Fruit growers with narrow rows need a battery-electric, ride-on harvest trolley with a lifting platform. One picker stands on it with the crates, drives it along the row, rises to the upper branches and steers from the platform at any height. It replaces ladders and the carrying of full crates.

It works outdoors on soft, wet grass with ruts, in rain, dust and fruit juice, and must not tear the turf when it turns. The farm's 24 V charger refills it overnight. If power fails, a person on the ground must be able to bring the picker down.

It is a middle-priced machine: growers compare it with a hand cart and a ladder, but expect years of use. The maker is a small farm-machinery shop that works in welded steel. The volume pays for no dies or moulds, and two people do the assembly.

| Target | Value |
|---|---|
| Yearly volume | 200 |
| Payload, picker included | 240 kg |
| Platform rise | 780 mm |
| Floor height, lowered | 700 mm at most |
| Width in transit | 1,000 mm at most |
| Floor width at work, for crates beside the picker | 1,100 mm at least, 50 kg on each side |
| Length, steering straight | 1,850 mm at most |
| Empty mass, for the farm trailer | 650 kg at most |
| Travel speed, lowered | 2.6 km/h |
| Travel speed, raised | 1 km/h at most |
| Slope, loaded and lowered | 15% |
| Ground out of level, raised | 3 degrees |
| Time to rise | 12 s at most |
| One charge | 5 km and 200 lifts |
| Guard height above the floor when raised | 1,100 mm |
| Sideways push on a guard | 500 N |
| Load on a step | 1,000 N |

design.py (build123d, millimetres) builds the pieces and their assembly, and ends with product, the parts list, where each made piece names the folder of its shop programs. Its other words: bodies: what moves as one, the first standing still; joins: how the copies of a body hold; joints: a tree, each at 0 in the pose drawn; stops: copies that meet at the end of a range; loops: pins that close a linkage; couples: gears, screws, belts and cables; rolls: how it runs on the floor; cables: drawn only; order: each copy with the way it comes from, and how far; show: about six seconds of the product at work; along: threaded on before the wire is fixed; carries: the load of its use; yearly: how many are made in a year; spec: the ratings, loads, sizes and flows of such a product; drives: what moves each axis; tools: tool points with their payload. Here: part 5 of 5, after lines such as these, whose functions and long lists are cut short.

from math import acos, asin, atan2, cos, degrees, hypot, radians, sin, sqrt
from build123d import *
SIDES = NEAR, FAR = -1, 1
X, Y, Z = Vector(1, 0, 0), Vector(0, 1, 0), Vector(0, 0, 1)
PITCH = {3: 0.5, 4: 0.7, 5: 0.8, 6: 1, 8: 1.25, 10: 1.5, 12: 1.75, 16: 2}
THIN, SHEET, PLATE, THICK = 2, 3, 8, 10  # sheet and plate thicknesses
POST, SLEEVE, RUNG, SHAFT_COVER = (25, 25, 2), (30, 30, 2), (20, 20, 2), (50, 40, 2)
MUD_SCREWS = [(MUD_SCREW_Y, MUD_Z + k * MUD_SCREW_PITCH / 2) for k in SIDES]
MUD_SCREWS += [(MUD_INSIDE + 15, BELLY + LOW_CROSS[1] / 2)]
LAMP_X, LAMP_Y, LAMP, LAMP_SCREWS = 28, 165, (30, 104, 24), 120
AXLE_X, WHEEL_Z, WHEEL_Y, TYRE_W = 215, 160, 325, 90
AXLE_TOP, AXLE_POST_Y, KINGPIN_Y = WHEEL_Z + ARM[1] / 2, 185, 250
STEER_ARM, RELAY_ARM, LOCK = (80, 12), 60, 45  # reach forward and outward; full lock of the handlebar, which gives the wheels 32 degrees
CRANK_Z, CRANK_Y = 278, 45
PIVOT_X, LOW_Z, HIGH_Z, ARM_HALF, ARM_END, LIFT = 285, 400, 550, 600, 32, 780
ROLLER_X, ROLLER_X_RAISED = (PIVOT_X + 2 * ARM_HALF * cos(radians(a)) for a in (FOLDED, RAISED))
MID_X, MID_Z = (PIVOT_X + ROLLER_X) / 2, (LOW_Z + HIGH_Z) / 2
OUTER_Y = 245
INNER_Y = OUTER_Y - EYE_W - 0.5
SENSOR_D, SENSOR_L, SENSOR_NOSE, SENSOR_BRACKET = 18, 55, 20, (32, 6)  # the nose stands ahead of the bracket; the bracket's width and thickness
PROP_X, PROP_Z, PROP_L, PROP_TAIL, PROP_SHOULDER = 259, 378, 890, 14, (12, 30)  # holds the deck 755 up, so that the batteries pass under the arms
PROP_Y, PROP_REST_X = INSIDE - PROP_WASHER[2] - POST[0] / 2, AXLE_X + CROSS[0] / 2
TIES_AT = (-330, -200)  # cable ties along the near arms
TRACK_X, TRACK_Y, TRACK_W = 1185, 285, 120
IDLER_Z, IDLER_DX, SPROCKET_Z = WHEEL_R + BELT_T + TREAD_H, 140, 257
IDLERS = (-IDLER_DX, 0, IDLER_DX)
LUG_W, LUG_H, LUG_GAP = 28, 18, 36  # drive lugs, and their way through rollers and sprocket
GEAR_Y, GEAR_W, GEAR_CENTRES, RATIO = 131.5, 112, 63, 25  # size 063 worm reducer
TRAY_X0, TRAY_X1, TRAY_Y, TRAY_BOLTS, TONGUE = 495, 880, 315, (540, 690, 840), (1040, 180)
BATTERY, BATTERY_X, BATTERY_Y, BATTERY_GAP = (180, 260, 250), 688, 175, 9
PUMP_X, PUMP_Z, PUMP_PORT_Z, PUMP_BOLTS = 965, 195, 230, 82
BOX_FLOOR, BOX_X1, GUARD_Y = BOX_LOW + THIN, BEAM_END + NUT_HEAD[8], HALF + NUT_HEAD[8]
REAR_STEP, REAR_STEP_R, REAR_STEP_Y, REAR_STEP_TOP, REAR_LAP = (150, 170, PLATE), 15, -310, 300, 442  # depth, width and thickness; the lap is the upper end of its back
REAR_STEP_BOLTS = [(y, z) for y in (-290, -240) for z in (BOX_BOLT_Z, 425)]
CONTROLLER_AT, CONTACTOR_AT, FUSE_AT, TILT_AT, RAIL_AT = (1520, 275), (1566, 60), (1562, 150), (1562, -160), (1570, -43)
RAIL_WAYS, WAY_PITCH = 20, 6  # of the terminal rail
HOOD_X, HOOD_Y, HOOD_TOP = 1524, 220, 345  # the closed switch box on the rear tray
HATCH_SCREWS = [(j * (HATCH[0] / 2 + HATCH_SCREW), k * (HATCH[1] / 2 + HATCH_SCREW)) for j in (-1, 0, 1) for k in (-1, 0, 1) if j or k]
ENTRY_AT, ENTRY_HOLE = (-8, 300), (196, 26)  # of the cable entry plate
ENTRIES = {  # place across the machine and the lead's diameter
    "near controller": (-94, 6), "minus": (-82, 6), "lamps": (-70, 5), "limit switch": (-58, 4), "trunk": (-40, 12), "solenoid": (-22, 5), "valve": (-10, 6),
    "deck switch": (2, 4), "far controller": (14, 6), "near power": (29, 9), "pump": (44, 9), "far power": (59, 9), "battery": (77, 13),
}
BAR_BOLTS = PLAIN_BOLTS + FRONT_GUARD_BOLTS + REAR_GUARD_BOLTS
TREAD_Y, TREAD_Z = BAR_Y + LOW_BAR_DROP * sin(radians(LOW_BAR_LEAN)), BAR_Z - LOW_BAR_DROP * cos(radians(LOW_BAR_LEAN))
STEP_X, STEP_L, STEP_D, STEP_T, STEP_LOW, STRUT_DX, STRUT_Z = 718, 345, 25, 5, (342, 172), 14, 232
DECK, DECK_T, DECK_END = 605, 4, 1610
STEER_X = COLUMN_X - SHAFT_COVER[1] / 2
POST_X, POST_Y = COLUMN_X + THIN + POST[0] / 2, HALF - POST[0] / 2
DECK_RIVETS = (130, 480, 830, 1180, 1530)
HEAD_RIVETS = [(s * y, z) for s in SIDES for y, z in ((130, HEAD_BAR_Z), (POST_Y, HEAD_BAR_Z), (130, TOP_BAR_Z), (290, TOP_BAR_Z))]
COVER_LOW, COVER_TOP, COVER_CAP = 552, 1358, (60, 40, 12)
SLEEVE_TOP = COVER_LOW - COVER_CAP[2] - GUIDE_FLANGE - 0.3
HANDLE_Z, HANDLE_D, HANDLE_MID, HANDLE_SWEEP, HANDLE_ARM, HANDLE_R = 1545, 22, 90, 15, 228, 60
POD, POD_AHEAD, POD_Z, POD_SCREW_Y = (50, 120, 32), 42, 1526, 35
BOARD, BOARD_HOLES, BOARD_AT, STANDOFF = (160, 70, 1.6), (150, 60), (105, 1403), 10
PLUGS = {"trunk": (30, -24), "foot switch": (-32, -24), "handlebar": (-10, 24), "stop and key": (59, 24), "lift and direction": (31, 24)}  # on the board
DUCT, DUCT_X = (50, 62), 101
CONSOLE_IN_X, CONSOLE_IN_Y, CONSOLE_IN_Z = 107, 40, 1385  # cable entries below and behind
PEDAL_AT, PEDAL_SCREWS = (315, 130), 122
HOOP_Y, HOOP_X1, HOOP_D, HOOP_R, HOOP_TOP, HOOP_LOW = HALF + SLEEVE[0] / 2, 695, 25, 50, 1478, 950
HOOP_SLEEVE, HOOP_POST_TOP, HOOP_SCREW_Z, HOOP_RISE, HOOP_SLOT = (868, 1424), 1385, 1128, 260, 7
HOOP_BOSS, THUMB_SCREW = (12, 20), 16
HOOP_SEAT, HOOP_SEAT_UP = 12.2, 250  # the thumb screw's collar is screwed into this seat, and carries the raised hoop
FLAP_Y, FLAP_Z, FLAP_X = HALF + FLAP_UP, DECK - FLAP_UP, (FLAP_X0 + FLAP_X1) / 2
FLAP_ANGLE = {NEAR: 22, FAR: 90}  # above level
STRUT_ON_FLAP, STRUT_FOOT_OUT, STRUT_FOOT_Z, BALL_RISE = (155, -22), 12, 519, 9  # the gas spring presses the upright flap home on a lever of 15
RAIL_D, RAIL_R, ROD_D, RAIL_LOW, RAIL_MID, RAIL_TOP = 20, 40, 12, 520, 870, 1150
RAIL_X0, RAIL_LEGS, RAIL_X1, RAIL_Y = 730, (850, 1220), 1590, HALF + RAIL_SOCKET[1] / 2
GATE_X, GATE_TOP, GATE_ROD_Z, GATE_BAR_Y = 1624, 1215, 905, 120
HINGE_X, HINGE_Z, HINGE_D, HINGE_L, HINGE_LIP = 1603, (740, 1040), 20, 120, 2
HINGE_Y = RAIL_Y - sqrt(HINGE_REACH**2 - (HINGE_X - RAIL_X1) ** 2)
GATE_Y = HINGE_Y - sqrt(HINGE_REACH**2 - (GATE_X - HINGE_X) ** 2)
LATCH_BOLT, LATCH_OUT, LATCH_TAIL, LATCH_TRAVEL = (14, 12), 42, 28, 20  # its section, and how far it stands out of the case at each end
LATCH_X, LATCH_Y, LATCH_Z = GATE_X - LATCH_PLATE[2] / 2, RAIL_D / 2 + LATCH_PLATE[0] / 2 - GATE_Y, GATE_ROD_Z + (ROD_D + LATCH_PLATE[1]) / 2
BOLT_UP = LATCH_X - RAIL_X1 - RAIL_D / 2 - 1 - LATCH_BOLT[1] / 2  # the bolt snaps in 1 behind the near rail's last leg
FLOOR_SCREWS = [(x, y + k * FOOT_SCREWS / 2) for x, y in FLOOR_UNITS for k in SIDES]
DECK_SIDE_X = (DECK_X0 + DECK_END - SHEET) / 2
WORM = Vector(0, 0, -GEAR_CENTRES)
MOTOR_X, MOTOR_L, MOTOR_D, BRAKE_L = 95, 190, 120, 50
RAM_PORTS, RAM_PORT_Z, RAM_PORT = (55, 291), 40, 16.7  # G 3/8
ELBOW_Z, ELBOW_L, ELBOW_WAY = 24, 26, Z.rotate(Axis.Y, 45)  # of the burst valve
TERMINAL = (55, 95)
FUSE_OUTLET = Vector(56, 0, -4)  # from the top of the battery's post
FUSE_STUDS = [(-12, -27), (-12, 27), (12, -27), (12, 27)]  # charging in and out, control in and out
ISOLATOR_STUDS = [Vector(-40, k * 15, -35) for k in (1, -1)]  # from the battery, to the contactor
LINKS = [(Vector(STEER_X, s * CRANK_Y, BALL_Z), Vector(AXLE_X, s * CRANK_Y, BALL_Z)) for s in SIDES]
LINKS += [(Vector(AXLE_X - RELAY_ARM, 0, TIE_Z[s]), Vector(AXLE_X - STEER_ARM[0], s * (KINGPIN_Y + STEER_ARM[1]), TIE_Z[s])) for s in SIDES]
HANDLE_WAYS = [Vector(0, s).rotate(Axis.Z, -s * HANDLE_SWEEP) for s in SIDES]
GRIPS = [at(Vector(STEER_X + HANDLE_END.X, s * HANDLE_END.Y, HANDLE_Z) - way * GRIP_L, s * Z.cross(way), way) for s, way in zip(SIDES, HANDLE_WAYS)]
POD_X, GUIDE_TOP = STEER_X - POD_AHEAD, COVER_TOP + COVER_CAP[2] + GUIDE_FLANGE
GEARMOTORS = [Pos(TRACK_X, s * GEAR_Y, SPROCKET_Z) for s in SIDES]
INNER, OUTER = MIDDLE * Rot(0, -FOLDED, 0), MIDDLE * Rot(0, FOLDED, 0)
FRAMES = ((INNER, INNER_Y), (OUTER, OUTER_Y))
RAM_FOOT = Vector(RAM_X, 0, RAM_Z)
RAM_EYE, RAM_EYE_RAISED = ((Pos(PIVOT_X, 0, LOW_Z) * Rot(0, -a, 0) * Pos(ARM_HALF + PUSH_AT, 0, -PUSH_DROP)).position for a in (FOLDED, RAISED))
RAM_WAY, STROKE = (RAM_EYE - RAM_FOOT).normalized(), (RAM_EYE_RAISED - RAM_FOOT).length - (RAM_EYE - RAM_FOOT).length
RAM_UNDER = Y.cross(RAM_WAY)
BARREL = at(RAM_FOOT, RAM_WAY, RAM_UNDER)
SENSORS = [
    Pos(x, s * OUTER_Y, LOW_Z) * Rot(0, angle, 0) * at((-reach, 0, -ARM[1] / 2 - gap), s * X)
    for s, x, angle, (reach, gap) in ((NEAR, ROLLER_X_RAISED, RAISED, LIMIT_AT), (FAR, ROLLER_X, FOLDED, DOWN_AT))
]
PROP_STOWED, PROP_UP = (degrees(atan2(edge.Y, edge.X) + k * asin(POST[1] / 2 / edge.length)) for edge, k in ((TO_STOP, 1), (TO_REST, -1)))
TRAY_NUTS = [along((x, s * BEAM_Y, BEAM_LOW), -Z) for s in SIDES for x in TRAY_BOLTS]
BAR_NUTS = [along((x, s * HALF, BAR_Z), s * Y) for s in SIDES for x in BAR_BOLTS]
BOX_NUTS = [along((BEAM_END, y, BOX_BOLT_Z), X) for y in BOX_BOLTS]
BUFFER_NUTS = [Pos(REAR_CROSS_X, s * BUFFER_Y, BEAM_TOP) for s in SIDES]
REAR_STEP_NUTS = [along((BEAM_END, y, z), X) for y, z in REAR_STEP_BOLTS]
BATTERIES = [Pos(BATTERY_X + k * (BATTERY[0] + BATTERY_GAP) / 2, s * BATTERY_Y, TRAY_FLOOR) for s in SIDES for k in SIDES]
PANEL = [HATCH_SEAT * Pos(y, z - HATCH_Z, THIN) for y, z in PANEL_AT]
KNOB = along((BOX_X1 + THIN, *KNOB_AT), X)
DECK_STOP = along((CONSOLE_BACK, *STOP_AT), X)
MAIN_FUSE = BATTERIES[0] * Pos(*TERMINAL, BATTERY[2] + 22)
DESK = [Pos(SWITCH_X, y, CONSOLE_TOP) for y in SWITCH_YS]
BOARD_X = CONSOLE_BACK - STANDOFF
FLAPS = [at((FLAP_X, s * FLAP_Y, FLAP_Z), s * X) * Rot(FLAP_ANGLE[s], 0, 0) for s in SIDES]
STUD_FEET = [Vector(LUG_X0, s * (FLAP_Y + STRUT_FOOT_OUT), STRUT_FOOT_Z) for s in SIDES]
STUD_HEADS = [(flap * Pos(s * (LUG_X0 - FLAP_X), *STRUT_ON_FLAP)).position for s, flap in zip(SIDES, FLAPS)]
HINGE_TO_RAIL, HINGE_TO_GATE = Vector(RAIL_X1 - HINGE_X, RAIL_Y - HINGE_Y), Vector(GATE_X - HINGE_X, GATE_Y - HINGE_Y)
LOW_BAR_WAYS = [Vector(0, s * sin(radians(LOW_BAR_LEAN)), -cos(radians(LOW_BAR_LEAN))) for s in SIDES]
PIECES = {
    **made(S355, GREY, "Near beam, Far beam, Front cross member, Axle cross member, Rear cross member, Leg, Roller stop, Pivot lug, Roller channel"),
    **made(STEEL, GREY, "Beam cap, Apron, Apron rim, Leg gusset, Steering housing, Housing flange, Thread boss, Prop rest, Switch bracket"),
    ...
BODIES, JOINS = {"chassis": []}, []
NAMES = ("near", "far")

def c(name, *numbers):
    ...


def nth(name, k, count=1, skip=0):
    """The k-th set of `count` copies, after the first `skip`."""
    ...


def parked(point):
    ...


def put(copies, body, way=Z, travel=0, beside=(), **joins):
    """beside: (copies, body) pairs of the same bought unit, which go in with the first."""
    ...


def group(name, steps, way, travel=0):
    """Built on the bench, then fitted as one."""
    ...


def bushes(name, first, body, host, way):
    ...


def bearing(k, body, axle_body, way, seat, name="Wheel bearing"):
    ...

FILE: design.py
def chassis_frame(body="chassis"):
    beams, front, middle, rear = c("Near beam") + c("Far beam"), c("Front cross member"), c("Axle cross member"), c("Rear cross member")
    axle, low = c("Axle beam"), c("Low cross member")
    yield put(beams[:1], body)
    yield put(front + rear, body, Y, 50, weld=beams)
    # Lugs and keel plates are welded to their cross members and reamed in line before beams and legs close the way.
    yield from group("pivot member", [put(middle, body, weld=beams), put(nth("Pivot lug", 0, 4) + c("Prop rest"), body, X, 30, weld=middle)], Y, 50)
    yield put(beams[1:], body, Y, 50)
    yield put(c("Thread boss", 5), body, [-Y * 25, Z * 100], weld=beams[1:])
    yield put(c("Thread boss", 6, 7), body, -Z, 30, weld=front)
    yield put(c("Apron"), body, -X, 50, weld=beams + front)
    yield put(c("Apron rim"), body, Z, 210, weld=c("Apron"))
    yield put(c("Axle post", 1, 2), body, -Z, 50, weld=middle)
    for k in range(2):
        yield put(nth("Post foot", k), body, -Z, 50, weld=nth("Axle post", k))
    steps = [
        put(axle, body),
        put(c("Kingpin boss", 1, 2) + c("Relay boss"), body, -Z, 80, weld=axle),
        put(c("Lock stop", 1, 2), body, -Z, 100, weld=axle),
        put(c("Keel plate", 1, 2), body, X, 30, weld=axle + low),
        put(low, body, X, 50),
    ]
    yield from group("axle", steps, -Z, 130)
    yield put(c("U bolt", 1, 2), body, -Z, 90)
    yield put(nth("U bolt nut", 0, 4), body, Z, 20)
    for k, s in enumerate(SIDES):
        beam, leg = beams[k : k + 1], nth("Leg", k)
        yield put(nth("Beam cap", k), body, X, 50, weld=beam)
        yield put(nth("Thread boss", k, 2), body, -Z, 30, weld=beam)
        yield put(leg, body, -Z, 250, weld=beam + low)
        yield put(nth("Leg gusset", k), body, s * Y, 50, weld=beam + leg)
        yield put(nth("Roller channel", k), body, Z, 90, weld=beam)
        yield put(nth("Roller stop", k), body, Z, 90, weld=beam + nth("Roller channel", k))
        yield put(nth("Switch bracket", k), body, Z, 90, weld=beam)
    for k, s in enumerate(SIDES):
        yield put(nth("Frame rivet nut", k, len(TRAY_BOLTS)), body, -Z, 20, stake=beams[k : k + 1])
        yield put(nth("Frame rivet nut", k, len(BAR_BOLTS), len(TRAY_NUTS)), body, s * Y, 20, stake=beams[k : k + 1])
    yield put(nth("Frame rivet nut", 0, len(BOX_NUTS), len(TRAY_NUTS + BAR_NUTS)), body, X, 20, stake=rear)
    yield put(nth("Frame rivet nut", 0, len(BUFFER_NUTS), len(TRAY_NUTS + BAR_NUTS + BOX_NUTS)), body, Z, 20, stake=rear)
    yield put(nth("Frame rivet nut", 0, len(REAR_STEP_NUTS), len(TRAY_NUTS + BAR_NUTS + BOX_NUTS + BUFFER_NUTS)), body, X, 20, stake=rear)
    yield put(c("Buffer", 1, 2), body, Z, 30)
    steps = [put(c("Prop screw"), body), put(c("Small prop washer"), body, Y, 50), put(c("Service prop"), "service prop", Y, 50), put(c("Prop washer"), body, Y, 30)]
    yield from group("prop", steps, [-Y * 17, Z * 120])
    for name, nose in zip(("Limit switch", "Deck switch"), SENSORS):
        yield put(c(name), body, -nose.z_axis.direction, 40)


def steering_link(k, name, rod, on, bolts=()):
    yield put(rod, name)
    a, b = LINKS[k]
    for i, way in enumerate(((a - b).normalized(), (b - a).normalized())):
        yield put(nth("Jam nut", 2 * k + i), name, way, 30)
        yield put(nth("Rod end", 2 * k + i), name, way, 30, [(nth("Rod end ball", 2 * k + i), on[i])])
    for bolt, owner in zip(bolts, on):
        yield put([bolt], owner, Z, 45)


def front_axle():
    sleeve, hub = c("Relay sleeve"), c("Steering hub")
    relay = [put(sleeve, "relay"), put(c("Relay arm"), "relay", -Z, 30, weld=sleeve), put(c("Steering crank", 2), "relay", Z, 30, weld=sleeve)]
    yield from group("relay", relay + bushes("Bronze bush", 5, "relay", sleeve, Z), [Z * 20, -X * 300])
    yield put(c("Relay pin"), "chassis", -Z, 180, press=c("Relay boss"))
    yield put(c("Kingpin circlip", 3), "chassis", Z, 10, snap=c("Relay pin"))
    housing = c("Steering housing")
    steps = [put(housing, "chassis"), put(c("Housing flange"), "chassis", -Z, 20, weld=housing), *bushes("Steering bush", 1, "chassis", housing, Z)]
    yield from group("steering housing", steps, -Z, 130)
    yield put(c("Housing washer", 1, 2), "chassis", -Z, 20)
    yield put(c("Housing bolt", 1, 2), "chassis", -Z, 30)
    yield from group("steering hub", [put(hub, "steering"), put(c("Steering crank"), "steering", -Z, 30, weld=hub)], -Z, 130)
    yield put(c("Hub circlip"), "steering", Z, 10, snap=hub)
    yield put(c("Steering shaft"), "steering", Z, 510)
    yield put(c("Spring pin"), "steering", -Y, 45, press=hub + c("Steering shaft"))
    for k, (s, side) in enumerate(zip(SIDES, NAMES)):
        knuckle, body, wheel, hub = nth("Knuckle", k), f"{side} knuckle", f"{side} wheel", nth("Wheel hub", k)
        yield from bushes("Bronze bush", 2 * k + 1, "chassis", nth("Kingpin boss", k), Z)
        yield from group(body, [put(knuckle, body), put(nth("Stub axle", k), body, s * Y, 20, weld=knuckle), put(nth("Steering arm", k), body, Z, 20, weld=knuckle)], s * Y, 130)
        yield put(nth("Kingpin shim", k, 2), "chassis", -X, 50)
        yield put(nth("Kingpin", k), body, Z, 110, press=knuckle)
        yield put(nth("Kingpin circlip", k), body, -Z, 10, snap=nth("Kingpin", k))
        for number, owner in ((2 * k + 1, "steering"), (2 * k + 2, "relay"), (2 * k + 5, "relay"), (2 * k + 6, body)):
            yield put(c("Link washer", number), owner, s * Y if number < 5 else -X, 60)
        yield from group(f"{side} drag link", steering_link(k, f"{side} drag link", nth("Drag link", k), ("steering", "relay"), nth("Link bolt", k, 2)), [Z * 27, -X * 260])
        yield from group(f"{side} tie rod", steering_link(k + 2, f"{side} tie rod", nth("Tie rod", k), ("relay", body)), -X, 50)
        yield put(c("Link bolt", k + 5), body, Z, 41)
        for number, owner in ((2 * k + 1, "steering"), (2 * k + 2, "relay"), (k + 5, body)):
            yield put(c("Link nut", number), owner, -Z, 20)
        steps = [put(hub, wheel), bearing(2 * k + 1, wheel, body, -s * Y, hub), put(nth("Hub spacer", k), body, s * Y, 50), bearing(2 * k + 2, wheel, body, s * Y, hub)]
        yield from group(f"{side} hub", steps, s * Y, 90)
        yield put(nth("Axle washer", k), body, s * Y, 30)
        yield put(nth("Axle nut", k), body, s * Y, 30)
        yield put(nth("Rim", k) + nth("Tyre", k), wheel, s * Y, 110)
        yield put(nth("Wheel bolt", k, 4), wheel, s * Y, 40)
    yield put(c("Relay bolt"), "relay", Z, 60)
    yield put(c("Link nut", 7), "relay", -Z, 20)
    yield put(c("Lamp", 1, 2), "chassis", -Z, 50)
    yield put(nth("Lamp screw", 0, 4), "chassis", -Z, 40)


def track_frame(body="chassis"):
    plates = c("Track plate", 1, 2)
    yield put(plates[:1], body)
    yield put(c("Track spreader"), body, Y, 30, weld=plates)
    yield put(plates[1:], body, Y, 30)
    yield put(c("Track cross member", 1, 2), body, Z, 70, weld=plates)
    for k, s in enumerate(SIDES):
        yield put(nth("Tension block", k), body, s * Y, 30, weld=plates[k : k + 1])


def track(k, s, side, body="chassis"):
    out, drive, rotor, housing, hub = s * Y, f"{side} sprocket", f"{side} rotor", nth("Drive housing", k), nth("Sprocket hub", k)
    steps = [put(housing, body), bearing(k + 1, body, drive, -out, housing, "Drive bearing"), put(nth("Shaft seal", k), body, out, 20, press=housing)]
    yield from group(f"{side} housing", steps, out, 170)
    yield put(nth("Drive shaft", k), drive, out, 290)
    yield put(nth("Key", 2 * k), drive, [Z * 10, X * 40, -Z * 300], press=nth("Drive shaft", k))
    yield put(nth("Key", 2 * k + 1), drive, [Z * 10, out * 150], press=nth("Drive shaft", k))
    steps = [
        put(nth("Reducer case", k), body, beside=[(nth("Reducer wheel", k), drive), (nth("Reducer worm", k), rotor)]),
        put(nth("Motor stator", k) + nth("Motor brake", k), body, X, 40, [(nth("Motor rotor", k), rotor)]),
        put(nth("Motor screw", k, 4), body, X, 30),
    ]
    yield from group(f"{side} gearmotor", steps, [-out * 120, -Z * 300])
    yield put(nth("Reducer screw", k, 4), body, out, 150)
    discs = nth("Sprocket disc", k, 2)
    steps = [put(hub, drive), put(nth("Sprocket", k), drive, out, 40, weld=hub), *(put([disc], drive, out * i, 20, weld=hub) for disc, i in zip(discs, SIDES))]
    # The endless belt is hung over the sprocket first; each roller then goes in clear of the lugs, and is pushed out to its place.
    yield from group(drive, steps + [put(nth("Rubber track", k), body, [Z * 60, out * 100])], out, 130)
    for i, way in enumerate((-out, out)):
        yield put(nth("End washer", 2 * k + i), drive, way, 20)
        yield put(nth("End bolt", 2 * k + i), drive, way, 30)
    for j, aside in ((0, X * 38), (2, -X * 38), (1, Z)):
        i = 3 * k + j
        roller, name, axle = nth("Track roller", i), f"{side} roller {j + 1}", nth("Tension axle", k) if j == 2 else nth("Roller axle", 2 * k + j)
        steps = [put(roller, name), bearing(2 * i + 5, name, body, -out, roller), put(nth("Roller spacer", i), body, out, 90), bearing(2 * i + 6, name, body, out, roller)]
        yield from group(name, steps + [put(axle, body, -out, 150), put(nth("Roller collar", i), body, out, 25)], [aside + Z * LUG_H, out * 160])
    yield put(nth("Inner axle washer", k, 3), body, -out, 10)
    yield put(nth("Inner axle bolt", k, 3), body, -out, 35)
    yield put(nth("Tension screw", k), body, X, 60)
    yield put(nth("Tension nut", k), body, X, 25)
    yield put(nth("Track bar", k), body, out, 50)
    yield put(nth("Outer axle bolt", k, 3), body, out, 30)


def battery_tray(body="chassis"):
    yield put(c("Battery tray"), body)
    yield put(c("Tray rib", 1, 2), body, Z, 260, weld=c("Battery tray"))
    yield put(nth("Battery", 0, 4), body, Z, 260)
    yield put(c("Battery rod", 1, 2), body, Z, 290)
    yield put(c("Battery frame", 1, 2), body, Z, 30)
    yield put(c("Battery nut", 1, 2), body, -Z, 20)
    yield put(c("Battery nut", 3, 4), body, Z, 20)
    yield put(c("Battery fuse"), body, Z, 25, clamp=c("Battery"))
    yield put(c("Power unit"), body, Z, 280)
    yield put(c("Power unit bolt", 1, 2), body, -Z, 25)


def switch_panel(body="chassis"):
    yield put(c("Switch panel"), body)
    yield put(c("Hatch tape"), body, -X, 10, glue=c("Switch panel"))
    yield put(c("Stop button") + c("Ground switch") + c("Charging socket") + c("Isolator handle"), body, X, 35)
    yield put(nth("Contact block", 0, 3) + c("Isolator"), body, -X, 30)


def rear_tray(body="chassis"):
    tray, hood = c("Rear tray"), c("Box hood")
    yield put(tray, body)
    yield put(hood, body, -X, 100, weld=tray)
    for k, s in enumerate(SIDES):
        yield put(nth("Box end", k), body, [s * Y * 10, -X * 200], weld=tray + hood)
        yield put(nth("Sheet rivet nut", k, 2), body, s * Y, 20, stake=tray)
    yield put(nth("Sheet rivet nut", 1, len(HATCH_SCREWS)), body, X, 20, stake=tray)
    yield put(c("Entry plate"), body, -X, 20, snap=hood)
    yield put(c("Lowering knob"), body, X, 35)
    yield put(c("Ring nut"), body, -X, 170)
    yield put(c("Fuse holder") + c("Tilt switch") + c("Terminal rail") + c("Contactor"), body, [Z * 46, X * 110])
    yield put(c("Motor controller", 1, 2), body, [Z * 10, -X * 200])
    yield put(nth("Floor screw", 0, len(FLOOR_SCREWS)), body, -Z, 20)
    yield from group("switch panel", switch_panel(), X, 70)
    yield put(nth("Cover screw", 1, len(HATCH_SCREWS)), body, X, 20)


def side_bar(k, s, body="chassis"):
    bar, (tread, low) = nth("Side bar", k), ([rung] for rung in nth("Step rung", k, 2))
    yield put(low, body)
    for i, j in enumerate(SIDES):
        yield put(nth("Step strut", 2 * k + i), body, j * X, 180, weld=low)
        yield put(nth("Step plate", 2 * k + i), body, j * X, 30, weld=low + tread + bar)
    yield put(tread, body, X, 350)
    yield put(nth("Front low bar", k), body, -X, 40, weld=tread + bar)
    yield put(nth("Rear low bar", k), body, X, 40, weld=tread + bar)
    yield put(bar, body, -LOW_BAR_WAYS[k], 30)
    for i, j in enumerate(SIDES):
        yield put(nth("Tube plug", 2 * k + i), body, j * X, 20, press=bar)


def under_deck(body="chassis"):
    yield put(c("Mud plate", 1, 2), body, -Z, 250)
    yield put(nth("Mud plate screw", 0, 2 * len(MUD_SCREWS)), body, -X, 20)
    yield from group("track frame", track_frame(), -Z, 320)
    yield put(nth("Subframe bolt", 0, 4), body, -Z, 80)
    for k, (s, side) in enumerate(zip(SIDES, NAMES)):
        yield from track(k, s, side)
    yield from group("battery tray", battery_tray(), -Z, 380)
    yield put(nth("Tray bolt", 0, 6), body, -Z, 25)
    yield from group("rear tray", rear_tray(), X, 200)
    yield put(nth("Tray bolt", 0, 3, 6), body, X, 25)
    for k, (s, side) in enumerate(zip(SIDES, NAMES)):
        yield put(c(f"{side.title()} front guard") + c(f"{side.title()} rear guard") + nth("Bar washer", k, 3), body, s * Y, 170)
        yield put(nth("Cover screw", k, 2), body, s * Y, 20)
        yield from group(f"{side} side bar", side_bar(k, s), s * Y, 100)
        yield put(nth("Bar bolt", k, len(BAR_BOLTS)), body, s * Y, 45)
    yield put(c("Rear step"), body, X, 100)
    yield put(nth("Rear step bolt", 0, len(REAR_STEP_BOLTS)), body, X, 35)


def scissor_frame(j, body, ties, stub):
    arms, up = nth("Scissor arm", j, 2), FRAMES[j][0].z_axis.direction
    yield put(arms[:1], body)
    yield put(ties, body, Y, 30, weld=arms)
    yield put(arms[1:], body, Y, 30)
    if j == 0:
        yield put(c("Rod lug", 1, 2), body, -up, 100, weld=c("Push tube"))
    for k, s in enumerate(SIDES):
        i = 2 * j + k
        yield put(nth("Arm boss", i, 2) + nth(stub, k), body, s * Y, 50, weld=arms[k : k + 1])
        for number in (2 * i, 2 * i + 1):
            yield from bushes("Arm bush", 2 * number + 1, body, nth("Arm boss", number), Y)
        yield put(nth("Lift roller", i), body, s * Y, 30)
        yield put(nth("Roller circlip", i), body, s * Y, 10, snap=nth(stub, k))


def deck_frame(body="deck"):
    sides, cross, joists = c("Deck side", 1, 2), c("Deck cross member", 1, 2), c("Deck joist", 1, 2)
    yield put(sides[:1], body)
    yield put(cross[1:] + joists, body, Y, 30, weld=sides)
    yield from group("deck pivot member", [put(cross[:1], body, weld=sides), put(nth("Pivot lug", 1, 4), body, X, 30, weld=cross[:1])], Y, 30)
    yield put(sides[1:], body, Y, 30)
    yield put(c("Deck front"), body, -X, 30, weld=sides + c("Post socket", 1, 2))
    yield put(c("Deck spine"), body, Z, 50, weld=joists[1:] + cross[1:])
    yield put(c("Buffer block", 1, 2), body, -Z, 30, weld=cross[1:])
    for k, s in enumerate(SIDES):
        side, out = sides[k : k + 1], s * Y
        yield put(nth("Deck cap", k), body, X, 30, weld=side)
        yield put(nth("Roller channel", k + 2), body, -Z, 80, weld=side)
        yield put(nth("Post socket", k), body, out, 40, weld=side)
        yield put(nth("Rail socket", k, 3) + nth("Hoop post", k) + nth("Front flap lug", k) + nth("Rear flap lug", k), body, out, 40, weld=side)
        for number, host, way in [(k, nth("Post socket", k), -X)] + [(2 + i, nth("Rail socket", i), out) for i in range(3 * k, 3 * k + 3)]:
            yield put(nth("Socket nut", number), body, way, 20, weld=host)
    yield put(c("Deck sheet"), body, Z, 800)
    yield put(nth("Deck rivet", 0, 2 * len(DECK_RIVETS)), body, Z, 20)
    yield put(c("Deck grommet"), body, Z, 20, snap=c("Deck sheet"))
    yield put(c("Foot switch"), body, Z, 20)
    yield put(c("Foot switch screw", 1, 2), body, Z, 40)
    yield put(c("Foot switch nut", 1, 2), body, -Z, 20)


def pinned(pin, number, body, way, travel, screw=()):
    path = [-way * travel, -X * 20, -Z * 450]
    yield put(pin, body, path)
    yield put(c("Pin circlip", number), body, way, 10, snap=pin)
    if screw:
        yield put(screw, body, path)


SLIDE_OUT = 43  # the rollers enter their channels from behind


def lift_pack():
    yield from scissor_frame(1, "outer arms", c("Outer tie", 1, 2), "Short stub")
    yield from group("inner arms", scissor_frame(0, "inner arms", c("Inner tie", 1, 2) + c("Push tube"), "Long stub"), INNER.x_axis.direction, 1300)
    for k, s in enumerate(SIDES):
        yield from pinned(nth("Centre pin", k), k + 5, "inner arms", s * Y, 115)
    yield from group("deck", deck_frame(), [-X * SLIDE_OUT, Z * 150])
    for k, s in enumerate(SIDES):
        yield from pinned(nth("Pivot pin", k + 2), k + 3, "deck", s * Y, 130, nth("Pin screw", k + 2))


def lift():
    steps = [put(c("Cylinder barrel"), "barrel", beside=[(c("Cylinder rod"), "rod")]), put(c("Burst valve") + c("Breather"), "barrel", RAM_UNDER, 20)]
    steps += [put(c("Eye bush"), "barrel", Y, 35, press=c("Cylinder barrel")), put(c("Eye bush", 2), "rod", Y, 35, press=c("Cylinder rod"))]
    yield from group("cylinder", steps, Z, 350)
    yield from pinned(c("Cylinder pin"), 7, "chassis", Y, 62, c("Pin screw", 5))
    yield from group("lift pack", lift_pack(), [X * SLIDE_OUT, Z * 300])
    yield from pinned(c("Cylinder pin", 2), 8, "inner arms", Y, 62, c("Pin screw", 6))
    for k, s in enumerate(SIDES):
        yield from pinned(nth("Pivot pin", k), k + 1, "chassis", s * Y, 80, nth("Pin screw", k))
    for j, body in enumerate(("inner arms", "outer arms")):
        yield {**put(nth("Cable tie", j, len(TIES_AT)), body, tie=nth("Scissor arm", 2 * j)), "in_place": "tied"}


def handlebar(body="handlebar"):
    bar = c("Handlebar")
    yield put(bar, body)
    yield put(c("Stem"), body, -Z, 20, weld=bar)
    yield put(c("Pod plate"), body, -Z, 50, weld=c("Stem"))
    yield put(c("Instrument pod"), body, Z, 20)
    yield put(c("Pod screw", 1, 2), body, -Z, 20)
    for k, (grip, how) in enumerate((("Grip", "press"), ("Throttle", "clamp"))):
        yield put(nth("Brake lever", k), body, HANDLE_WAYS[k], 170, clamp=bar)
        yield put(c(grip), body, HANDLE_WAYS[k], 130, **{how: bar})


def console(body="deck"):
    case = c("Console")
    yield put(case, body)
    for k, s in enumerate(SIDES):
        yield put(nth("Console end", k), body, s * Y, 20, weld=case)
        yield put(nth("Sheet rivet nut", k + 2, 2), body, s * Y, 20, stake=nth("Console end", k))
    yield put(nth("Standoff", 0, 4), body, X, 20, press=case)
    yield put(c("Trunk gland") + c("Lead gland"), body, -Z, 20)
    yield put(c("Trunk gland nut") + c("Lead gland nut"), body, [Z * 10, -X * 50])
    yield put(c("Lead gland", 2) + c("Stop button", 2), body, X, 20)
    yield put(c("Lead gland nut", 2) + c("Contact block", 4), body, -X, 100)
    yield put(c("Relay board"), body, [-X * 50, -Y * 10, -X * 50])
    yield put(nth("Board screw", 0, 4), body, -X, 40)
    yield put(c("Key switch") + c("Lift switch") + c("Direction switch"), body, Z, 20)
    yield put(nth("Contact block", 0, 3, 4), body, [-Z * 18, -X * 80])


def front_frame(body="deck"):
    frame, bar, column, cover = c("Front frame"), c("Head bar"), c("Column"), c("Shaft cover")
    yield put(frame, body)
    yield put(bar, body, X, 40, weld=frame)
    yield put(column, body, -X, 40, weld=bar)
    yield put(nth("Rung", 0, 4), body, X, 40, weld=frame + column)
    yield put(c("Cable duct"), body, X, 40, weld=column)
    yield put(cover, body, -X, 40, weld=column)
    yield put(c("Console lug", 1, 2), body, X, 40, weld=frame + bar)
    yield put(c("Console plate"), body, X, 40, weld=frame + bar)
    yield put(c("Console tape"), body, X, 40, glue=c("Console plate"))
    for k, s in enumerate(SIDES):
        yield put(nth("Cover cap", k), body, -X, 60, weld=cover)
        yield put(nth("Hoop sleeve", k), body, s * Y, 40, weld=frame)
        yield put(nth("Steering guide", k), body, s * Z, 20, press=nth("Cover cap", k))
    yield from group("console", console(), X, 50)
    for k, s in enumerate(SIDES):
        yield put(nth("Cover screw", k + 2, 2), body, s * Y, 20)
    yield put(c("Head plate"), body, Z, 140)
    yield put(nth("Head rivet", 0, len(HEAD_RIVETS)), body, -X, 20)
    yield from group("steering tube", [put(c("Steering tube"), "handlebar"), put(c("Drive sleeve"), "handlebar", -Z, 20, weld=c("Steering tube"))], -Z, 1030)
    yield put(c("Steering collar"), "handlebar", Z, 170)
    yield put(c("Set screw"), "handlebar", -X, 20)
    yield from group("handlebar", handlebar(), Z, 50)
    yield put(c("Stem bolt"), "handlebar", -X, 50)
    yield put(c("Stem nut"), "handlebar", X, 20)


def side_guarding(k, s, side):
    flap, cheeks, rod, body = nth("Flap", k), nth("Flap cheek", k, 2), nth("Flap rod", k), f"{side} flap"
    yield from group(f"{side} hoop", [put(nth("Hoop", k), f"{side} hoop"), put(nth("Hoop boss", k), f"{side} hoop", -X, 25, weld=nth("Hoop", k))], Z, 480)
    yield put(nth("Thumb screw", k), f"{side} thumb screw", -X, 20)
    tubes = nth("Flap tube", k) + nth("Flap rib", k, 2)
    steps = [put(flap, body), put(tubes, body, -FLAPS[k].z_axis.direction, 30, weld=flap), *(put([cheek], body, s * j * X, 20, weld=flap + tubes) for cheek, j in zip(cheeks, SIDES))]
    yield from group(body, steps + [put(nth("Stud nut", k), body, -X, 20, weld=cheeks[1 - k : 2 - k])], s * Y, 100)
    yield put(nth("Wave washer", k) + nth("Flap nut", k), "deck", s * Y, 100)
    yield put(rod, "deck", -X, 680)
    moving = [(nth("Ball stud", k + 2), body), (nth("Gas spring rod", k), f"{side} spring rod"), (nth("Gas spring tube", k), f"{side} spring tube")]
    yield put(nth("Ball stud", k), "deck", -X, 30, moving)
    yield put(nth("Stud lock nut", k), "deck", X, 10)
    bow, legs, rod = nth("Rail bow", k), nth("Rail leg", k, 2), nth("Rail rod", k)
    steps = [put(rod, "deck"), *(put([leg], "deck", j * X, 400, weld=rod + bow) for leg, j in zip(legs, SIDES)), put(bow, "deck", Z, 650, weld=rod)]
    steps.append(put(nth("Rail plug", k), "deck", -Z, 20, press=bow))
    if s == FAR:  # the hinges don't come apart, so the gate goes in with its rail
        steps.append(put(c("Hinge pin half", 1, 2), "deck", -HINGE_TO_RAIL.normalized(), 20, [(c("Hinge socket half", 1, 2), "gate")], weld=bow))
        steps += group("gate", gate(), X, 100)
    yield from group(f"{side} rail", steps, Z, 90)
    yield put(nth("Clamp lock nut", k, 3), "deck", s * Y, 20)
    yield put(nth("Clamp bolt", k, 3), "deck", s * Y, 25)
    yield put(nth("Post screw", k), "deck", [-X * 36, -Z * 80, X * 40, s * Y * 40])


def gate(body="gate"):
    rod, bows = c("Gate rod"), c("Gate bow", 1, 2)
    yield put(rod, body)
    for k, s in enumerate(SIDES):
        yield put(nth("Gate upright", k), body, s * Y, 250, weld=rod + bows)
    for k, s in enumerate(SIDES):
        yield put(bows[k : k + 1], body, s * Z, 320, weld=(bows[:k] or rod) + nth("Hinge socket half", k))
    yield put(c("Latch plate"), body, X, 20, weld=bows[1:] + rod)
    yield put(c("Gate stop"), body, -X, 30, weld=bows[1:])
    yield put(c("Latch case"), body, -X, 20, [(c("Latch bolt"), "latch")])
    yield put(nth("Latch screw", 0, 4), body, -X, 30)


ORDER = [*chassis_frame(), *front_axle(), *lift(), *under_deck(), *group("front frame", front_frame(), Z, 1030)]
ORDER += [step for k, (s, side) in enumerate(zip(SIDES, NAMES)) for step in side_guarding(k, s, side)]


# ---------------------------------------------------------------- how it moves
def joint(kind, name, on, point, axis, span=None, moves=None, **more):
    return {"name": name, "type": kind, "on": on, "moves": moves or name, "at": parked(point), "axis": parked(axis), **({"range": span} if span else {}), **more}


def loop(first, second, point, axis, **more):
    return {"between": [first, second], "at": parked(point), "axis": parked(axis), **more}


def stop(name, value, first, second):
    return {"joint": name, "at": value, "between": first + second}


def strut_length(angle):
    return (Vector(STRUT_ON_FLAP).rotate(Axis.Z, angle) - Vector(STRUT_FOOT_OUT, STRUT_FOOT_Z - FLAP_Z)).length


FLAP_STAY = {s: [strut_length(angle) - strut_length(FLAP_ANGLE[s]) for angle in (0, 90)] for s in SIDES}  # the gas spring's way to the level and to the upright flap
GATE_EDGE = Vector(GATE_X - HINGE_X, -GATE_Y - HINGE_Y)
GATE_OPEN = 180 + degrees(atan2(GATE_EDGE.Y, GATE_EDGE.X) + asin((RAIL_Y - RAIL_D - HINGE_Y) / GATE_EDGE.length))  # inward, until it lies along the far rail
# The thumb screw's turn until it is out of its boss, and until its collar has passed the sleeve's wall and is down on the hoop
UNSCREWED, SEATED = (360 * way / PITCH[6] for way in (THUMB_SCREW, (SLEEVE[0] - HOOP_D) / 2))
JOINTS = [
    joint("hinge", "steering", "chassis", (AXLE_X, 0, CRANK_Z), Z, [-LOCK, LOCK], moves="relay"),
    joint("hinge", "steering shaft", "chassis", (STEER_X, 0, CRANK_Z), Z, moves="steering"),
    joint("slide", "handlebar", "steering", (STEER_X, 0, SLEEVE_TOP), Z),
    joint("hinge", "barrel", "chassis", RAM_FOOT, Y),
    joint("slide", "lift", "barrel", RAM_EYE, RAM_WAY, [0, STROKE], moves="rod"),
    joint("hinge", "inner arms", "chassis", (PIVOT_X, 0, LOW_Z), Y),
    joint("hinge", "outer arms", "inner arms", (MID_X, 0, MID_Z), Y),
    joint("hinge", "deck", "outer arms", (PIVOT_X, 0, HIGH_Z), Y),
    joint("hinge", "service prop", "chassis", (PROP_X, PROP_Y, PROP_Z), -Y, [0, PROP_UP - PROP_STOWED], after={"lift": STROKE}),
    joint("hinge", "gate", "deck", (HINGE_X, HINGE_Y, HINGE_Z[0]), -Z, [0, GATE_OPEN], after={"latch": LATCH_TRAVEL}, holds_by=c("Latch bolt") + c("Rail bow")),
    joint("slide", "latch", "gate", (LATCH_X - BOLT_UP, LATCH_Y, LATCH_Z), Y, [0, LATCH_TRAVEL], holds_by="hand"),
]
LOOPS = [
    loop("rod", "inner arms", RAM_EYE, Y),
    loop("chassis", "outer arms", (ROLLER_X, 0, LOW_Z), Y, type="slot", along=parked(X)),
    loop("deck", "inner arms", (ROLLER_X, 0, HIGH_Z), Y, type="slot", along=parked(X)),
    loop("deck", "handlebar", (STEER_X, 0, COVER_TOP), Z),
]
STOPS = [
    stop("lift", 0, c("Buffer block"), c("Buffer")),
    stop("lift", STROKE, c("Lift roller", 3), c("Roller stop")),
    stop("service prop", 0, c("Service prop"), c("Roller stop", 2)),
    stop("service prop", PROP_UP - PROP_STOWED, c("Service prop"), c("Prop rest")),
    stop("gate", 0, c("Gate stop"), c("Rail bow")),
    stop("gate", GATE_OPEN, c("Gate bow", 2), c("Rail bow", 2)),
    *(stop("latch", end, c("Latch bolt"), c("Latch case")) for end in (0, LATCH_TRAVEL)),
]
COUPLES = []
for k, (s, side) in enumerate(zip(SIDES, NAMES)):
    foot, head = STUD_FEET[k] - X * BALL_RISE, STUD_HEADS[k] - X * BALL_RISE
    JOINTS += [
        joint("hinge", f"{side} drag link", "steering", LINKS[k][0], Z),  # rod ends are balls, but the links stay level
        joint("hinge", f"{side} tie rod", "relay", LINKS[k + 2][0], Z),
        joint("hinge", f"{side} knuckle", "chassis", (AXLE_X, s * KINGPIN_Y, WHEEL_Z), Z),
        joint("hinge", f"{side} wheel", f"{side} knuckle", (AXLE_X, s * WHEEL_Y, WHEEL_Z), -Y),
        joint("hinge", f"{side} sprocket", "chassis", (TRACK_X, s * TRACK_Y, SPROCKET_Z), -Y),
        joint("hinge", f"{side} rotor", "chassis", GEARMOTORS[k].position + WORM, X),
        *(joint("hinge", f"{side} roller {i + 1}", "chassis", (TRACK_X + dx, s * TRACK_Y, IDLER_Z), -Y) for i, dx in enumerate(IDLERS)),
        joint("slide", f"{side} hoop", "deck", (POST_X, s * HOOP_Y, HOOP_SCREW_Z), Z, [0, HOOP_RISE], holds_by=nth("Thumb screw", k) + nth("Hoop sleeve", k)),
        joint("screw", f"{side} thumb screw", f"{side} hoop", (POST_X, s * HOOP_Y, HOOP_SCREW_Z), X, [-UNSCREWED, SEATED], pitch=PITCH[6], after={f"{side} hoop": HOOP_SEAT_UP}, comes_out=True),
        # The gas spring balances the flap from level to upright, and its friction brake keeps it where it is set.
        joint("hinge", f"{side} flap", "deck", (FLAP_X, s * FLAP_Y, FLAP_Z), s * X),
        joint("hinge", f"{side} spring tube", "deck", foot, X),  # a ball socket that turns in one plane only
        joint("slide", f"{side} flap stay", f"{side} spring tube", head, (head - foot).normalized(), FLAP_STAY[s], f"{side} spring rod", holds_by=nth("Gas spring tube", k) + nth("Gas spring rod", k)),
    ]
    LOOPS += [loop(f"{side} drag link", "relay", LINKS[k][1], Z), loop(f"{side} tie rod", f"{side} knuckle", LINKS[k + 2][1], Z), loop(f"{side} spring rod", f"{side} flap", head, X)]
    STOPS += [
        stop("steering", s * LOCK, c("Relay arm"), nth("Lock stop", k)),
        *(stop(f"{side} hoop", rise, nth("Thumb screw", k), nth("Hoop sleeve", k)) for rise in (0, HOOP_RISE)),
        stop(f"{side} thumb screw", SEATED, nth("Thumb screw", k), nth("Hoop boss", k)),
        stop(f"{side} flap stay", FLAP_STAY[s][0], c("Flap cheek", 2 * k + 1), nth("Deck side", k)),
        stop(f"{side} flap stay", FLAP_STAY[s][1], nth("Flap", k), c("Deck sheet")),
    ]
    COUPLES.append({"follows": f"{side} rotor", "drive": f"{side} sprocket", "ratio": RATIO, "between": nth("Reducer worm", k) + nth("Reducer wheel", k), "unit": True})
    COUPLES += [{"follows": f"{side} roller {i + 1}", "drive": f"{side} sprocket", "between": nth("Track roller", 3 * k + i) + nth("Sprocket", k), "belt": f"Rubber track-{k + 1}"} for i in range(3)]


# ---------------------------------------------------------------- electrics
# 24 V rail: four 6 V 200 Ah batteries in series > 300 A fuse on the plus post > 350 A isolator > 400 A main contactor; 50 mm2 leads (d 13), with boots on their terminals.
#   Each track motor (74 A, 150 A peak for 10 s) hangs on its own controller by two 25 mm2 leads (d 9); its brake (1 A) on that controller's brake output.
#   The pump motor (45 A) is fed through its start solenoid. It never runs with the tracks, so the rail carries 148 A rated and 300 A at most.
#   Both controllers hold the speed that the throttle asks for, from their motor's back EMF, uphill and down, with a droop that lets the inner track slow in a bend.
#   When the throttle closes or the enable drops, they brake into the batteries on a ramp of 1 s, and close the spring brakes at rest.
#   The charging socket lies on the battery side of the isolator, behind a 25 A fuse. The charger's plug ties both controllers' inhibit inputs to minus, which stops them.
# 24 V control rail: isolator > 7.5 A fuse > rear stop button > terminal rail > trunk (16 x 0.75 mm2, d 12) > deck stop button > key switch > relay board,
#   and back to the contactor's coil (0.5 A). Either stop button drops the contactor: drives and pump lose power, and the spring brakes close.
#   Relay K1 (raise, in series with limit and tilt switch) feeds the start solenoid, 2 A; K2 (lower) the lowering valve, 1 A, and the horn in the pod.
#   The deck's lift switch is live only while the foot switch is held; the ground switch needs its key.
#   K3 (foot switch, in series with the brake levers) enables both controllers, but only while K1 and K2 are at rest and K5 is in.
#   K4 (deck switch: the deck is down) releases full speed; without it the controllers creep at 0.8 km/h.
#   K5 is in while the machine is level within 3 degrees or the deck is down. Raised and tilted, travel stops, the horn sounds, and the deck can only be lowered.
#   The lamps (1.5 A) come on with the key. All return through the terminal rail to the near controller's B-. Without power, the rear knob pulls the lowering valve open.
# 5 V rail: from the near controller to the throttle, 20 mA; its signal and the direction switch reach both controllers through the trunk.
# Leads are tied to the frame every 200 mm; only the ties on the arms are drawn
def cable(d, finish, *way):
    """The corners of a cable's way, which are rounded; a body's name holds for the points after it."""
    body, points = "chassis", []
    for item in way:
        if isinstance(item, str):
            body = item
        else:
            points.append((body, item.position if isinstance(item, Location) else Vector(item)))
    legs = [b - a for (_, a), (_, b) in zip(points, points[1:])]
    through = [(*points[0], legs[0])]
    room = [leg.length * (0.48 if 0 < k < len(legs) - 1 else 0.95) for k, leg in enumerate(legs)]
    for k, ((body, corner), before, after) in enumerate(zip(points[1:], legs, legs[1:])):
        bend = min(*room[k : k + 2], 6 * d)
        through += [(body, corner - before.normalized() * bend, before), (body, corner + after.normalized() * bend, after)]
    through.append((*points[-1], legs[-1]))
    return {"d": d, "finish": finish, "through": [[body, parked(point), parked(leg.normalized())] for body, point, leg in through]}


def pole(number, k):
    return BATTERIES[number - 1].position + Vector(k * TERMINAL[0], k * TERMINAL[1], BATTERY[2] + 22)


def stud(place, y, high, x=0):
    return Vector(place[0] + x, place[1] + y, BOX_FLOOR + high + 14)


def controller(s, k):
    """Studs from the inside out: B+, B-, M1, M2, signals and brake."""
    return stud((CONTROLLER_AT[0], s * CONTROLLER_AT[1]), s * 18 * (k - 2), 52, -58)


def contact(place, j=1, k=1):
    return (place * Pos(8 * j, 13 * k, -THIN - 45)).position


def terminal(k, row=-1):
    """Way k of the terminal rail: the front row takes the leads inside the box, the back row those that come in."""
    return Vector(RAIL_AT[0] + 12 * row, RAIL_AT[1] + WAY_PITCH * (k - (RAIL_WAYS - 1) / 2), BOX_FLOOR + 30)


def down_to(k):
    return terminal(k) + Vector(-6, 0, 52), terminal(k)


def entry(name):
    """A lead's straight way in through the entry plate."""
    return [(HOOD_X + k * 42, ENTRIES[name][0], ENTRY_AT[1]) for k in SIDES]


def to_rail(name):
    return *entry(name), terminal((ENTRIES[name][0] - terminal(0).Y) / WAY_PITCH, 1)


PLUS, MINUS, SIGNAL = "red rubber", "black rubber", "dark grey rubber"
CHARGING_IN, CHARGING_OUT, CONTROL_IN, CONTROL_OUT = (stud(FUSE_AT, y, 26, x) for x, y in FUSE_STUDS)
ISOLATOR_IN, ISOLATOR_OUT = ((PANEL[3] * Pos(tip - Z * THIN)).position for tip in ISOLATOR_STUDS)
SWITCHED, UNSWITCHED = (stud(CONTACTOR_AT, k * 16, 70) for k in SIDES)
PUMP_PLUS, PUMP_MINUS = (Vector(PUMP_X - k * 18, -158, PUMP_Z + 72) for k in SIDES)
SOLENOID_IN, SOLENOID_OUT = (Vector(PUMP_X, y, PUMP_Z + 96) for y in (-82, -118))
PLUG = {name: Vector(BOARD_X - BOARD[2], BOARD_AT[0] - x, BOARD_AT[1] + y) for name, (x, y) in PLUGS.items()}
DESK_PLUGS = [PLUG["stop and key"]] + [PLUG["lift and direction"]] * 2
ELBOW = BARREL * Pos(RAM_PORTS[0], 0, RAM_PORT_Z + ELBOW_Z)
RUN_Z = 376  # the leads run aft under the arms, and drop to the switch box
CABLES = [
    cable(13, PLUS, pole(1, -1), (633, -275, 394), pole(2, -1)),
    cable(13, PLUS, pole(2, 1), (885, -30, 412), (885, 205, 418), pole(4, 1)),
    cable(13, PLUS, pole(4, -1), (633, 70, 392), pole(3, -1)),
    cable(13, PLUS, MAIN_FUSE * Pos(FUSE_OUTLET), (760, -85, 384), (830, -112, 384), (1080, -105, 392), (1230, 77, 392), (1320, 77, RUN_Z), (1410, 77, RUN_Z), *entry("battery"), ISOLATOR_IN),
    cable(13, PLUS, ISOLATOR_OUT, (UNSWITCHED.X, UNSWITCHED.Y, ISOLATOR_OUT.Z), UNSWITCHED),
    cable(9, PLUS, SWITCHED, *entry("pump")[::-1], (1400, 30, 272), (1090, -36, 274), (1008, -38, 274), (1004, -36, 345), (968, -86, 350), SOLENOID_IN),
    cable(9, PLUS, SOLENOID_OUT, (PUMP_X + 14, -142, 308), PUMP_PLUS),
    cable(13, MINUS, pole(3, 1), (740, 235, 390), (900, 130, RUN_Z + 16), (1000, 110, RUN_Z), (1400, 110, RUN_Z), (1462, 257, 315), controller(FAR, 1)),
    cable(9, MINUS, controller(FAR, 1), (1476, 257, 256), (1476, -257, 256), controller(NEAR, 1)),
    cable(9, MINUS, PUMP_MINUS, (935, -150, 320), (915, -60, 345), (915, 150, 360), (860, 215, 384), (740, 255, 392), pole(3, 1)),
    cable(5, PLUS, contact(PANEL[2], 1, 1), (1534, 170, 218), CHARGING_OUT),
    cable(5, PLUS, CHARGING_IN, (1548, 120, 240), (1545, 116, 292), ISOLATOR_IN),
    cable(5, MINUS, contact(PANEL[2], -1, -1), (1534, 150, 192), (1532, 100, 212), (1532, -40, 214), *down_to(3)),
    cable(4, SIGNAL, contact(PANEL[2], -1, 1), (1539, 150, 218), (1540, 100, 222), (1540, 45, 222), *down_to(18)),
    cable(4, PLUS, ISOLATOR_OUT, (1586, 112, 256), (1580, 118, 200), CONTROL_IN),
    cable(4, PLUS, CONTROL_OUT, (1574, 188, 243), (1533, 180, 243), (1533, -125, 243), (1535, -162, 272), contact(PANEL[0], 1, -1)),
    cable(4, SIGNAL, contact(PANEL[0], 1, 1), (1538, -156, 298), (1543, -142, 250), *down_to(0)),
    cable(5, SIGNAL, contact(PANEL[1], 1, -1), (1538, -110, 272), *down_to(2)),
    cable(5, SIGNAL, (terminal(16).X, CONTACTOR_AT[1] - 30, BOX_FLOOR + 58), terminal(16) + Z * 28, terminal(16)),
    cable(5, SIGNAL, stud(TILT_AT, 0, 30), (1564, -158, 200), terminal(4) + Vector(6, 0, 45), terminal(4)),
    cable(6, MINUS, controller(NEAR, 1), (1490, -245, 250), (1490, -140, 256), *to_rail("minus")),
    cable(6, SIGNAL, controller(NEAR, 4), (1488, -305, 268), (1488, -160, 272), *to_rail("near controller")),
    cable(6, SIGNAL, controller(FAR, 4), (1490, 305, 254), (1490, 60, 256), (1490, 14, 256), *to_rail("far controller")),
    cable(9, PLUS, SWITCHED, *entry("near power")[::-1], (1440, 10, 266), (1462, -90, 266), (1462, -239, 266), controller(NEAR, 0)),
    cable(9, PLUS, SWITCHED, *entry("far power")[::-1], (1462, 105, 266), (1462, 239, 266), controller(FAR, 0)),
    cable(6, SIGNAL, (PUMP_X + 18, 0, PUMP_Z + 80), (PUMP_X + 55, -5, PUMP_Z + 85), (1000, -25, RUN_Z), (1410, -10, RUN_Z), *to_rail("valve")),
    cable(5, SIGNAL, (PUMP_X + 8, -100, PUMP_Z + 94), (PUMP_X + 20, -100, 335), (1040, -70, RUN_Z), (1410, -25, RUN_Z), *to_rail("solenoid")),
    cable(5, MINUS, KNOB * Pos(0, 0, -30), (1510, 262, 325), (1440, 190, 362), (1380, 150, 362), (1100, 140, 362), (1020, 40, 364), (PUMP_X, 0, 350), (PUMP_X, 0, PUMP_Z + 100)),

    cable(4, SIGNAL, SENSORS[0] * Pos(0, 0, -SENSOR_L), SENSORS[0] * Pos(0, 0, -SENSOR_L - 25), (950, -180, 362), (1040, -165, RUN_Z), (1400, -165, RUN_Z), (1450, -75, 330), *to_rail("limit switch")),
    cable(4, SIGNAL, SENSORS[1] * Pos(0, 0, -SENSOR_L), SENSORS[1] * Pos(0, 0, -SENSOR_L - 26), (1000, 150, 355), (1100, 2, 355), (1420, 2, 355), *to_rail("deck switch")),
    cable(5, SIGNAL, (LAMP_X + LAMP[0] / 2, LAMP_Y, 338), (80, 130, 340), (80, -130, 340), (LAMP_X + LAMP[0] / 2, -LAMP_Y, 338)),
    cable(5, SIGNAL, (LAMP_X + LAMP[0] / 2, -LAMP_Y, 338), (110, -230, 342), (250, -262, 342), (330, -292, 400), (860, -292, 405), (930, -200, 398), (1040, -180, RUN_Z), (1405, -180, RUN_Z), (1455, -88, 325), *to_rail("lamps")),
    cable(
        12, MINUS, "deck", PLUG["trunk"], (112, 85, 1395), (CONSOLE_IN_X, 0, 1400), (CONSOLE_IN_X, 0, 1260), (DUCT_X, 0, 1180), (DUCT_X, 0, 640), (DUCT_X, 0, 560), (140, -40, 505), (215, -150, 490),
        "outer arms", OUTER * Pos(-540, -OUTER_Y, -42), OUTER * Pos(-400, -OUTER_Y, -37), OUTER * Pos(-120, -OUTER_Y, -37), OUTER * Pos(30, -OUTER_Y, -44),
        "inner arms", INNER * Pos(30, -INNER_Y + 78, -50), INNER * Pos(-130, -INNER_Y, -37), INNER * Pos(-440, -INNER_Y, -37), INNER * Pos(-555, -INNER_Y + 10, -42),
        "chassis", (340, -90, 365), (520, -140, RUN_Z + 2), (900, -140, RUN_Z + 2), (1250, -135, RUN_Z), (1410, -45, RUN_Z), *to_rail("trunk"),
    ),
    cable(6, SIGNAL, "deck", (PEDAL_AT[0] - 53, PEDAL_AT[1], DECK + 10), (150, 70, DECK + 4), (80, 34, DECK + 20), (66, 30, DECK + 90), (66, 30, 1230), (CONSOLE_IN_X, CONSOLE_IN_Y, 1280), (CONSOLE_IN_X, CONSOLE_IN_Y, 1379), (120, 85, 1372), (125, 137, 1379), PLUG["foot switch"]),
    cable(6, SIGNAL, "handlebar", (POD_X, POD[1] / 2, POD_Z + 8), (POD_X, 95, POD_Z), (STEER_X + 10, 90, 1510), (120, 60, 1525), "deck", (225, 40, 1490), (245, 0, CONSOLE_IN_Z), (132, 0, CONSOLE_IN_Z), (126, 115, 1427), PLUG["handlebar"]),
    cable(4, SIGNAL, "deck", contact(DECK_STOP), (110, -150, 1398), (102, -100, 1428), (102, 30, 1430), PLUG["stop and key"] - X * 35, PLUG["stop and key"]),
    *(cable(4, SIGNAL, "deck", contact(place), contact(place) - Z * 16, (136 + 6 * k, 30, 1403), plug - X * 30, plug) for k, (place, plug) in enumerate(zip(DESK, DESK_PLUGS))),
    cable(4, SIGNAL, "handlebar", GRIPS[1] * Pos(-21, 0, 3), GRIPS[1] * Pos(-45, 0, 0), GRIPS[1] * Pos(-40, 0, -45), (STEER_X + 20, 130, HANDLE_Z - 22), (POD_X + 8, 105, HANDLE_Z - 18), (POD_X + 6, POD[1] / 2, POD_Z + 12)),
    # The elbow points away from the barrel, so that the hose's bow is as long with the deck down as with it up.
    cable(15, MINUS, (PUMP_X - 73, 0, PUMP_PORT_Z), (830, 0, PUMP_PORT_Z), "barrel", ELBOW * Pos(ELBOW_WAY * (ELBOW_L + 130)), ELBOW * Pos(ELBOW_WAY * ELBOW_L)),  # DN8 pressure hose, G 3/8, listed as a cable
]
for k, s in enumerate(SIDES):
    box = GEARMOTORS[k].position + WORM + Vector(MOTOR_X + 140, 0, 76)
    lever = (GRIPS[k] * Pos(0, -s * 23, -18)).position
    CABLES += [
        *(cable(9, finish, controller(s, i), controller(s, i) + Vector(-20, -s * 10, 60), (1425 - 20 * (i - 2), s * 200, 310), box + Vector(10 - 20 * (i - 2), 0, 0)) for i, finish in ((2, PLUS), (3, MINUS))),
        cable(5, SIGNAL, controller(s, 4), (1485, s * 290, 225), (1495, s * 225, 215), (1495, s * (GEAR_Y + 51), box.Z - 76)),
        cable(4, SIGNAL, "handlebar", lever, lever - Vector(6, s * 8, 14), (STEER_X - 20, s * 120, POD_Z), (POD_X + 4, s * 85, POD_Z + 18), (POD_X + 4, s * POD[1] / 2, POD_Z + 18)),
    ]

PAYLOAD = 240
product = {
    "name": "Half-track electric orchard lift platform",
    "yearly": 200,
    "pieces": PIECES,
    "bodies": BODIES,
    "joins": JOINS,
    "joints": JOINTS,
    "stops": STOPS,
    "loops": LOOPS,
    "couples": COUPLES,
    "rolls": {"along": parked(-X), "wheels": [[f"{side} wheel", f"Tyre-{k + 1}"] for k, side in enumerate(NAMES)]},
    "drives": [
        # 1500 W at 2800 rpm through 25:1 at 80 %: 2.6 km/h
        *({"joint": f"{side} sprocket", "by": nth("Motor stator", k) + nth("Motor rotor", k), "rated": 100, "peak": 190, "speed": 670, "brake": True} for k, side in enumerate(NAMES)),
        # Its brake is the power unit's check valve, with the burst valve
        {"joint": "lift", "by": c("Cylinder barrel") + c("Cylinder rod"), "rated": 21500, "peak": 22500, "speed": 21, "brake": True},
    ],
    "tools": [{"on": "Deck sheet-1", "at": parked((DECK_SIDE_X, 0, DECK)), "payload_kg": PAYLOAD}],
    "carries": [{"on": ["Deck sheet-1"], "newtons": 10 * PAYLOAD}],
    "cables": CABLES,
    "order": ORDER,
    "show": [
        {"move": {"roll": 600, "near sprocket": 550, "far sprocket": 550}, "seconds": 1.5},
        {"move": {"steering": 35}, "seconds": 0.7},
        {"move": {"steering": 0}, "seconds": 0.5},
        {"move": {"lift": STROKE, "near flap stay": FLAP_STAY[NEAR][0], "far flap stay": FLAP_STAY[FAR][0], "near hoop": HOOP_RISE, "far hoop": HOOP_RISE}, "seconds": 2},
        {"move": {"lift": 0, "near flap stay": 0, "far flap stay": 0, "near hoop": 0, "far hoop": 0}, "seconds": 1.5},
    ],
    "spec": {
        "grams": 500000,
        "volts": 24,
        "work": [{"drive": "lift", "by": "fluid", "out": "handlebar", "travel": LIFT, "newtons": 10 * PAYLOAD, "rated": 21500}],
        "loads": [
            {"on": "Step rung-1", "newtons": 1000, "way": parked(-Z), "at": parked((STEP_X, -TREAD_Y, TREAD_Z))},
            {"on": "Rear step-1", "newtons": 1000, "way": parked(-Z), "at": parked((BOX_X1 + THIN + REAR_STEP[0] - 10, REAR_STEP_Y, REAR_STEP_TOP))},
            {"on": "Rail bow-1", "newtons": 500, "way": parked(-Y), "at": parked((RAIL_X0 + RAIL_R, -RAIL_Y, RAIL_TOP))},
        ],
    },
}
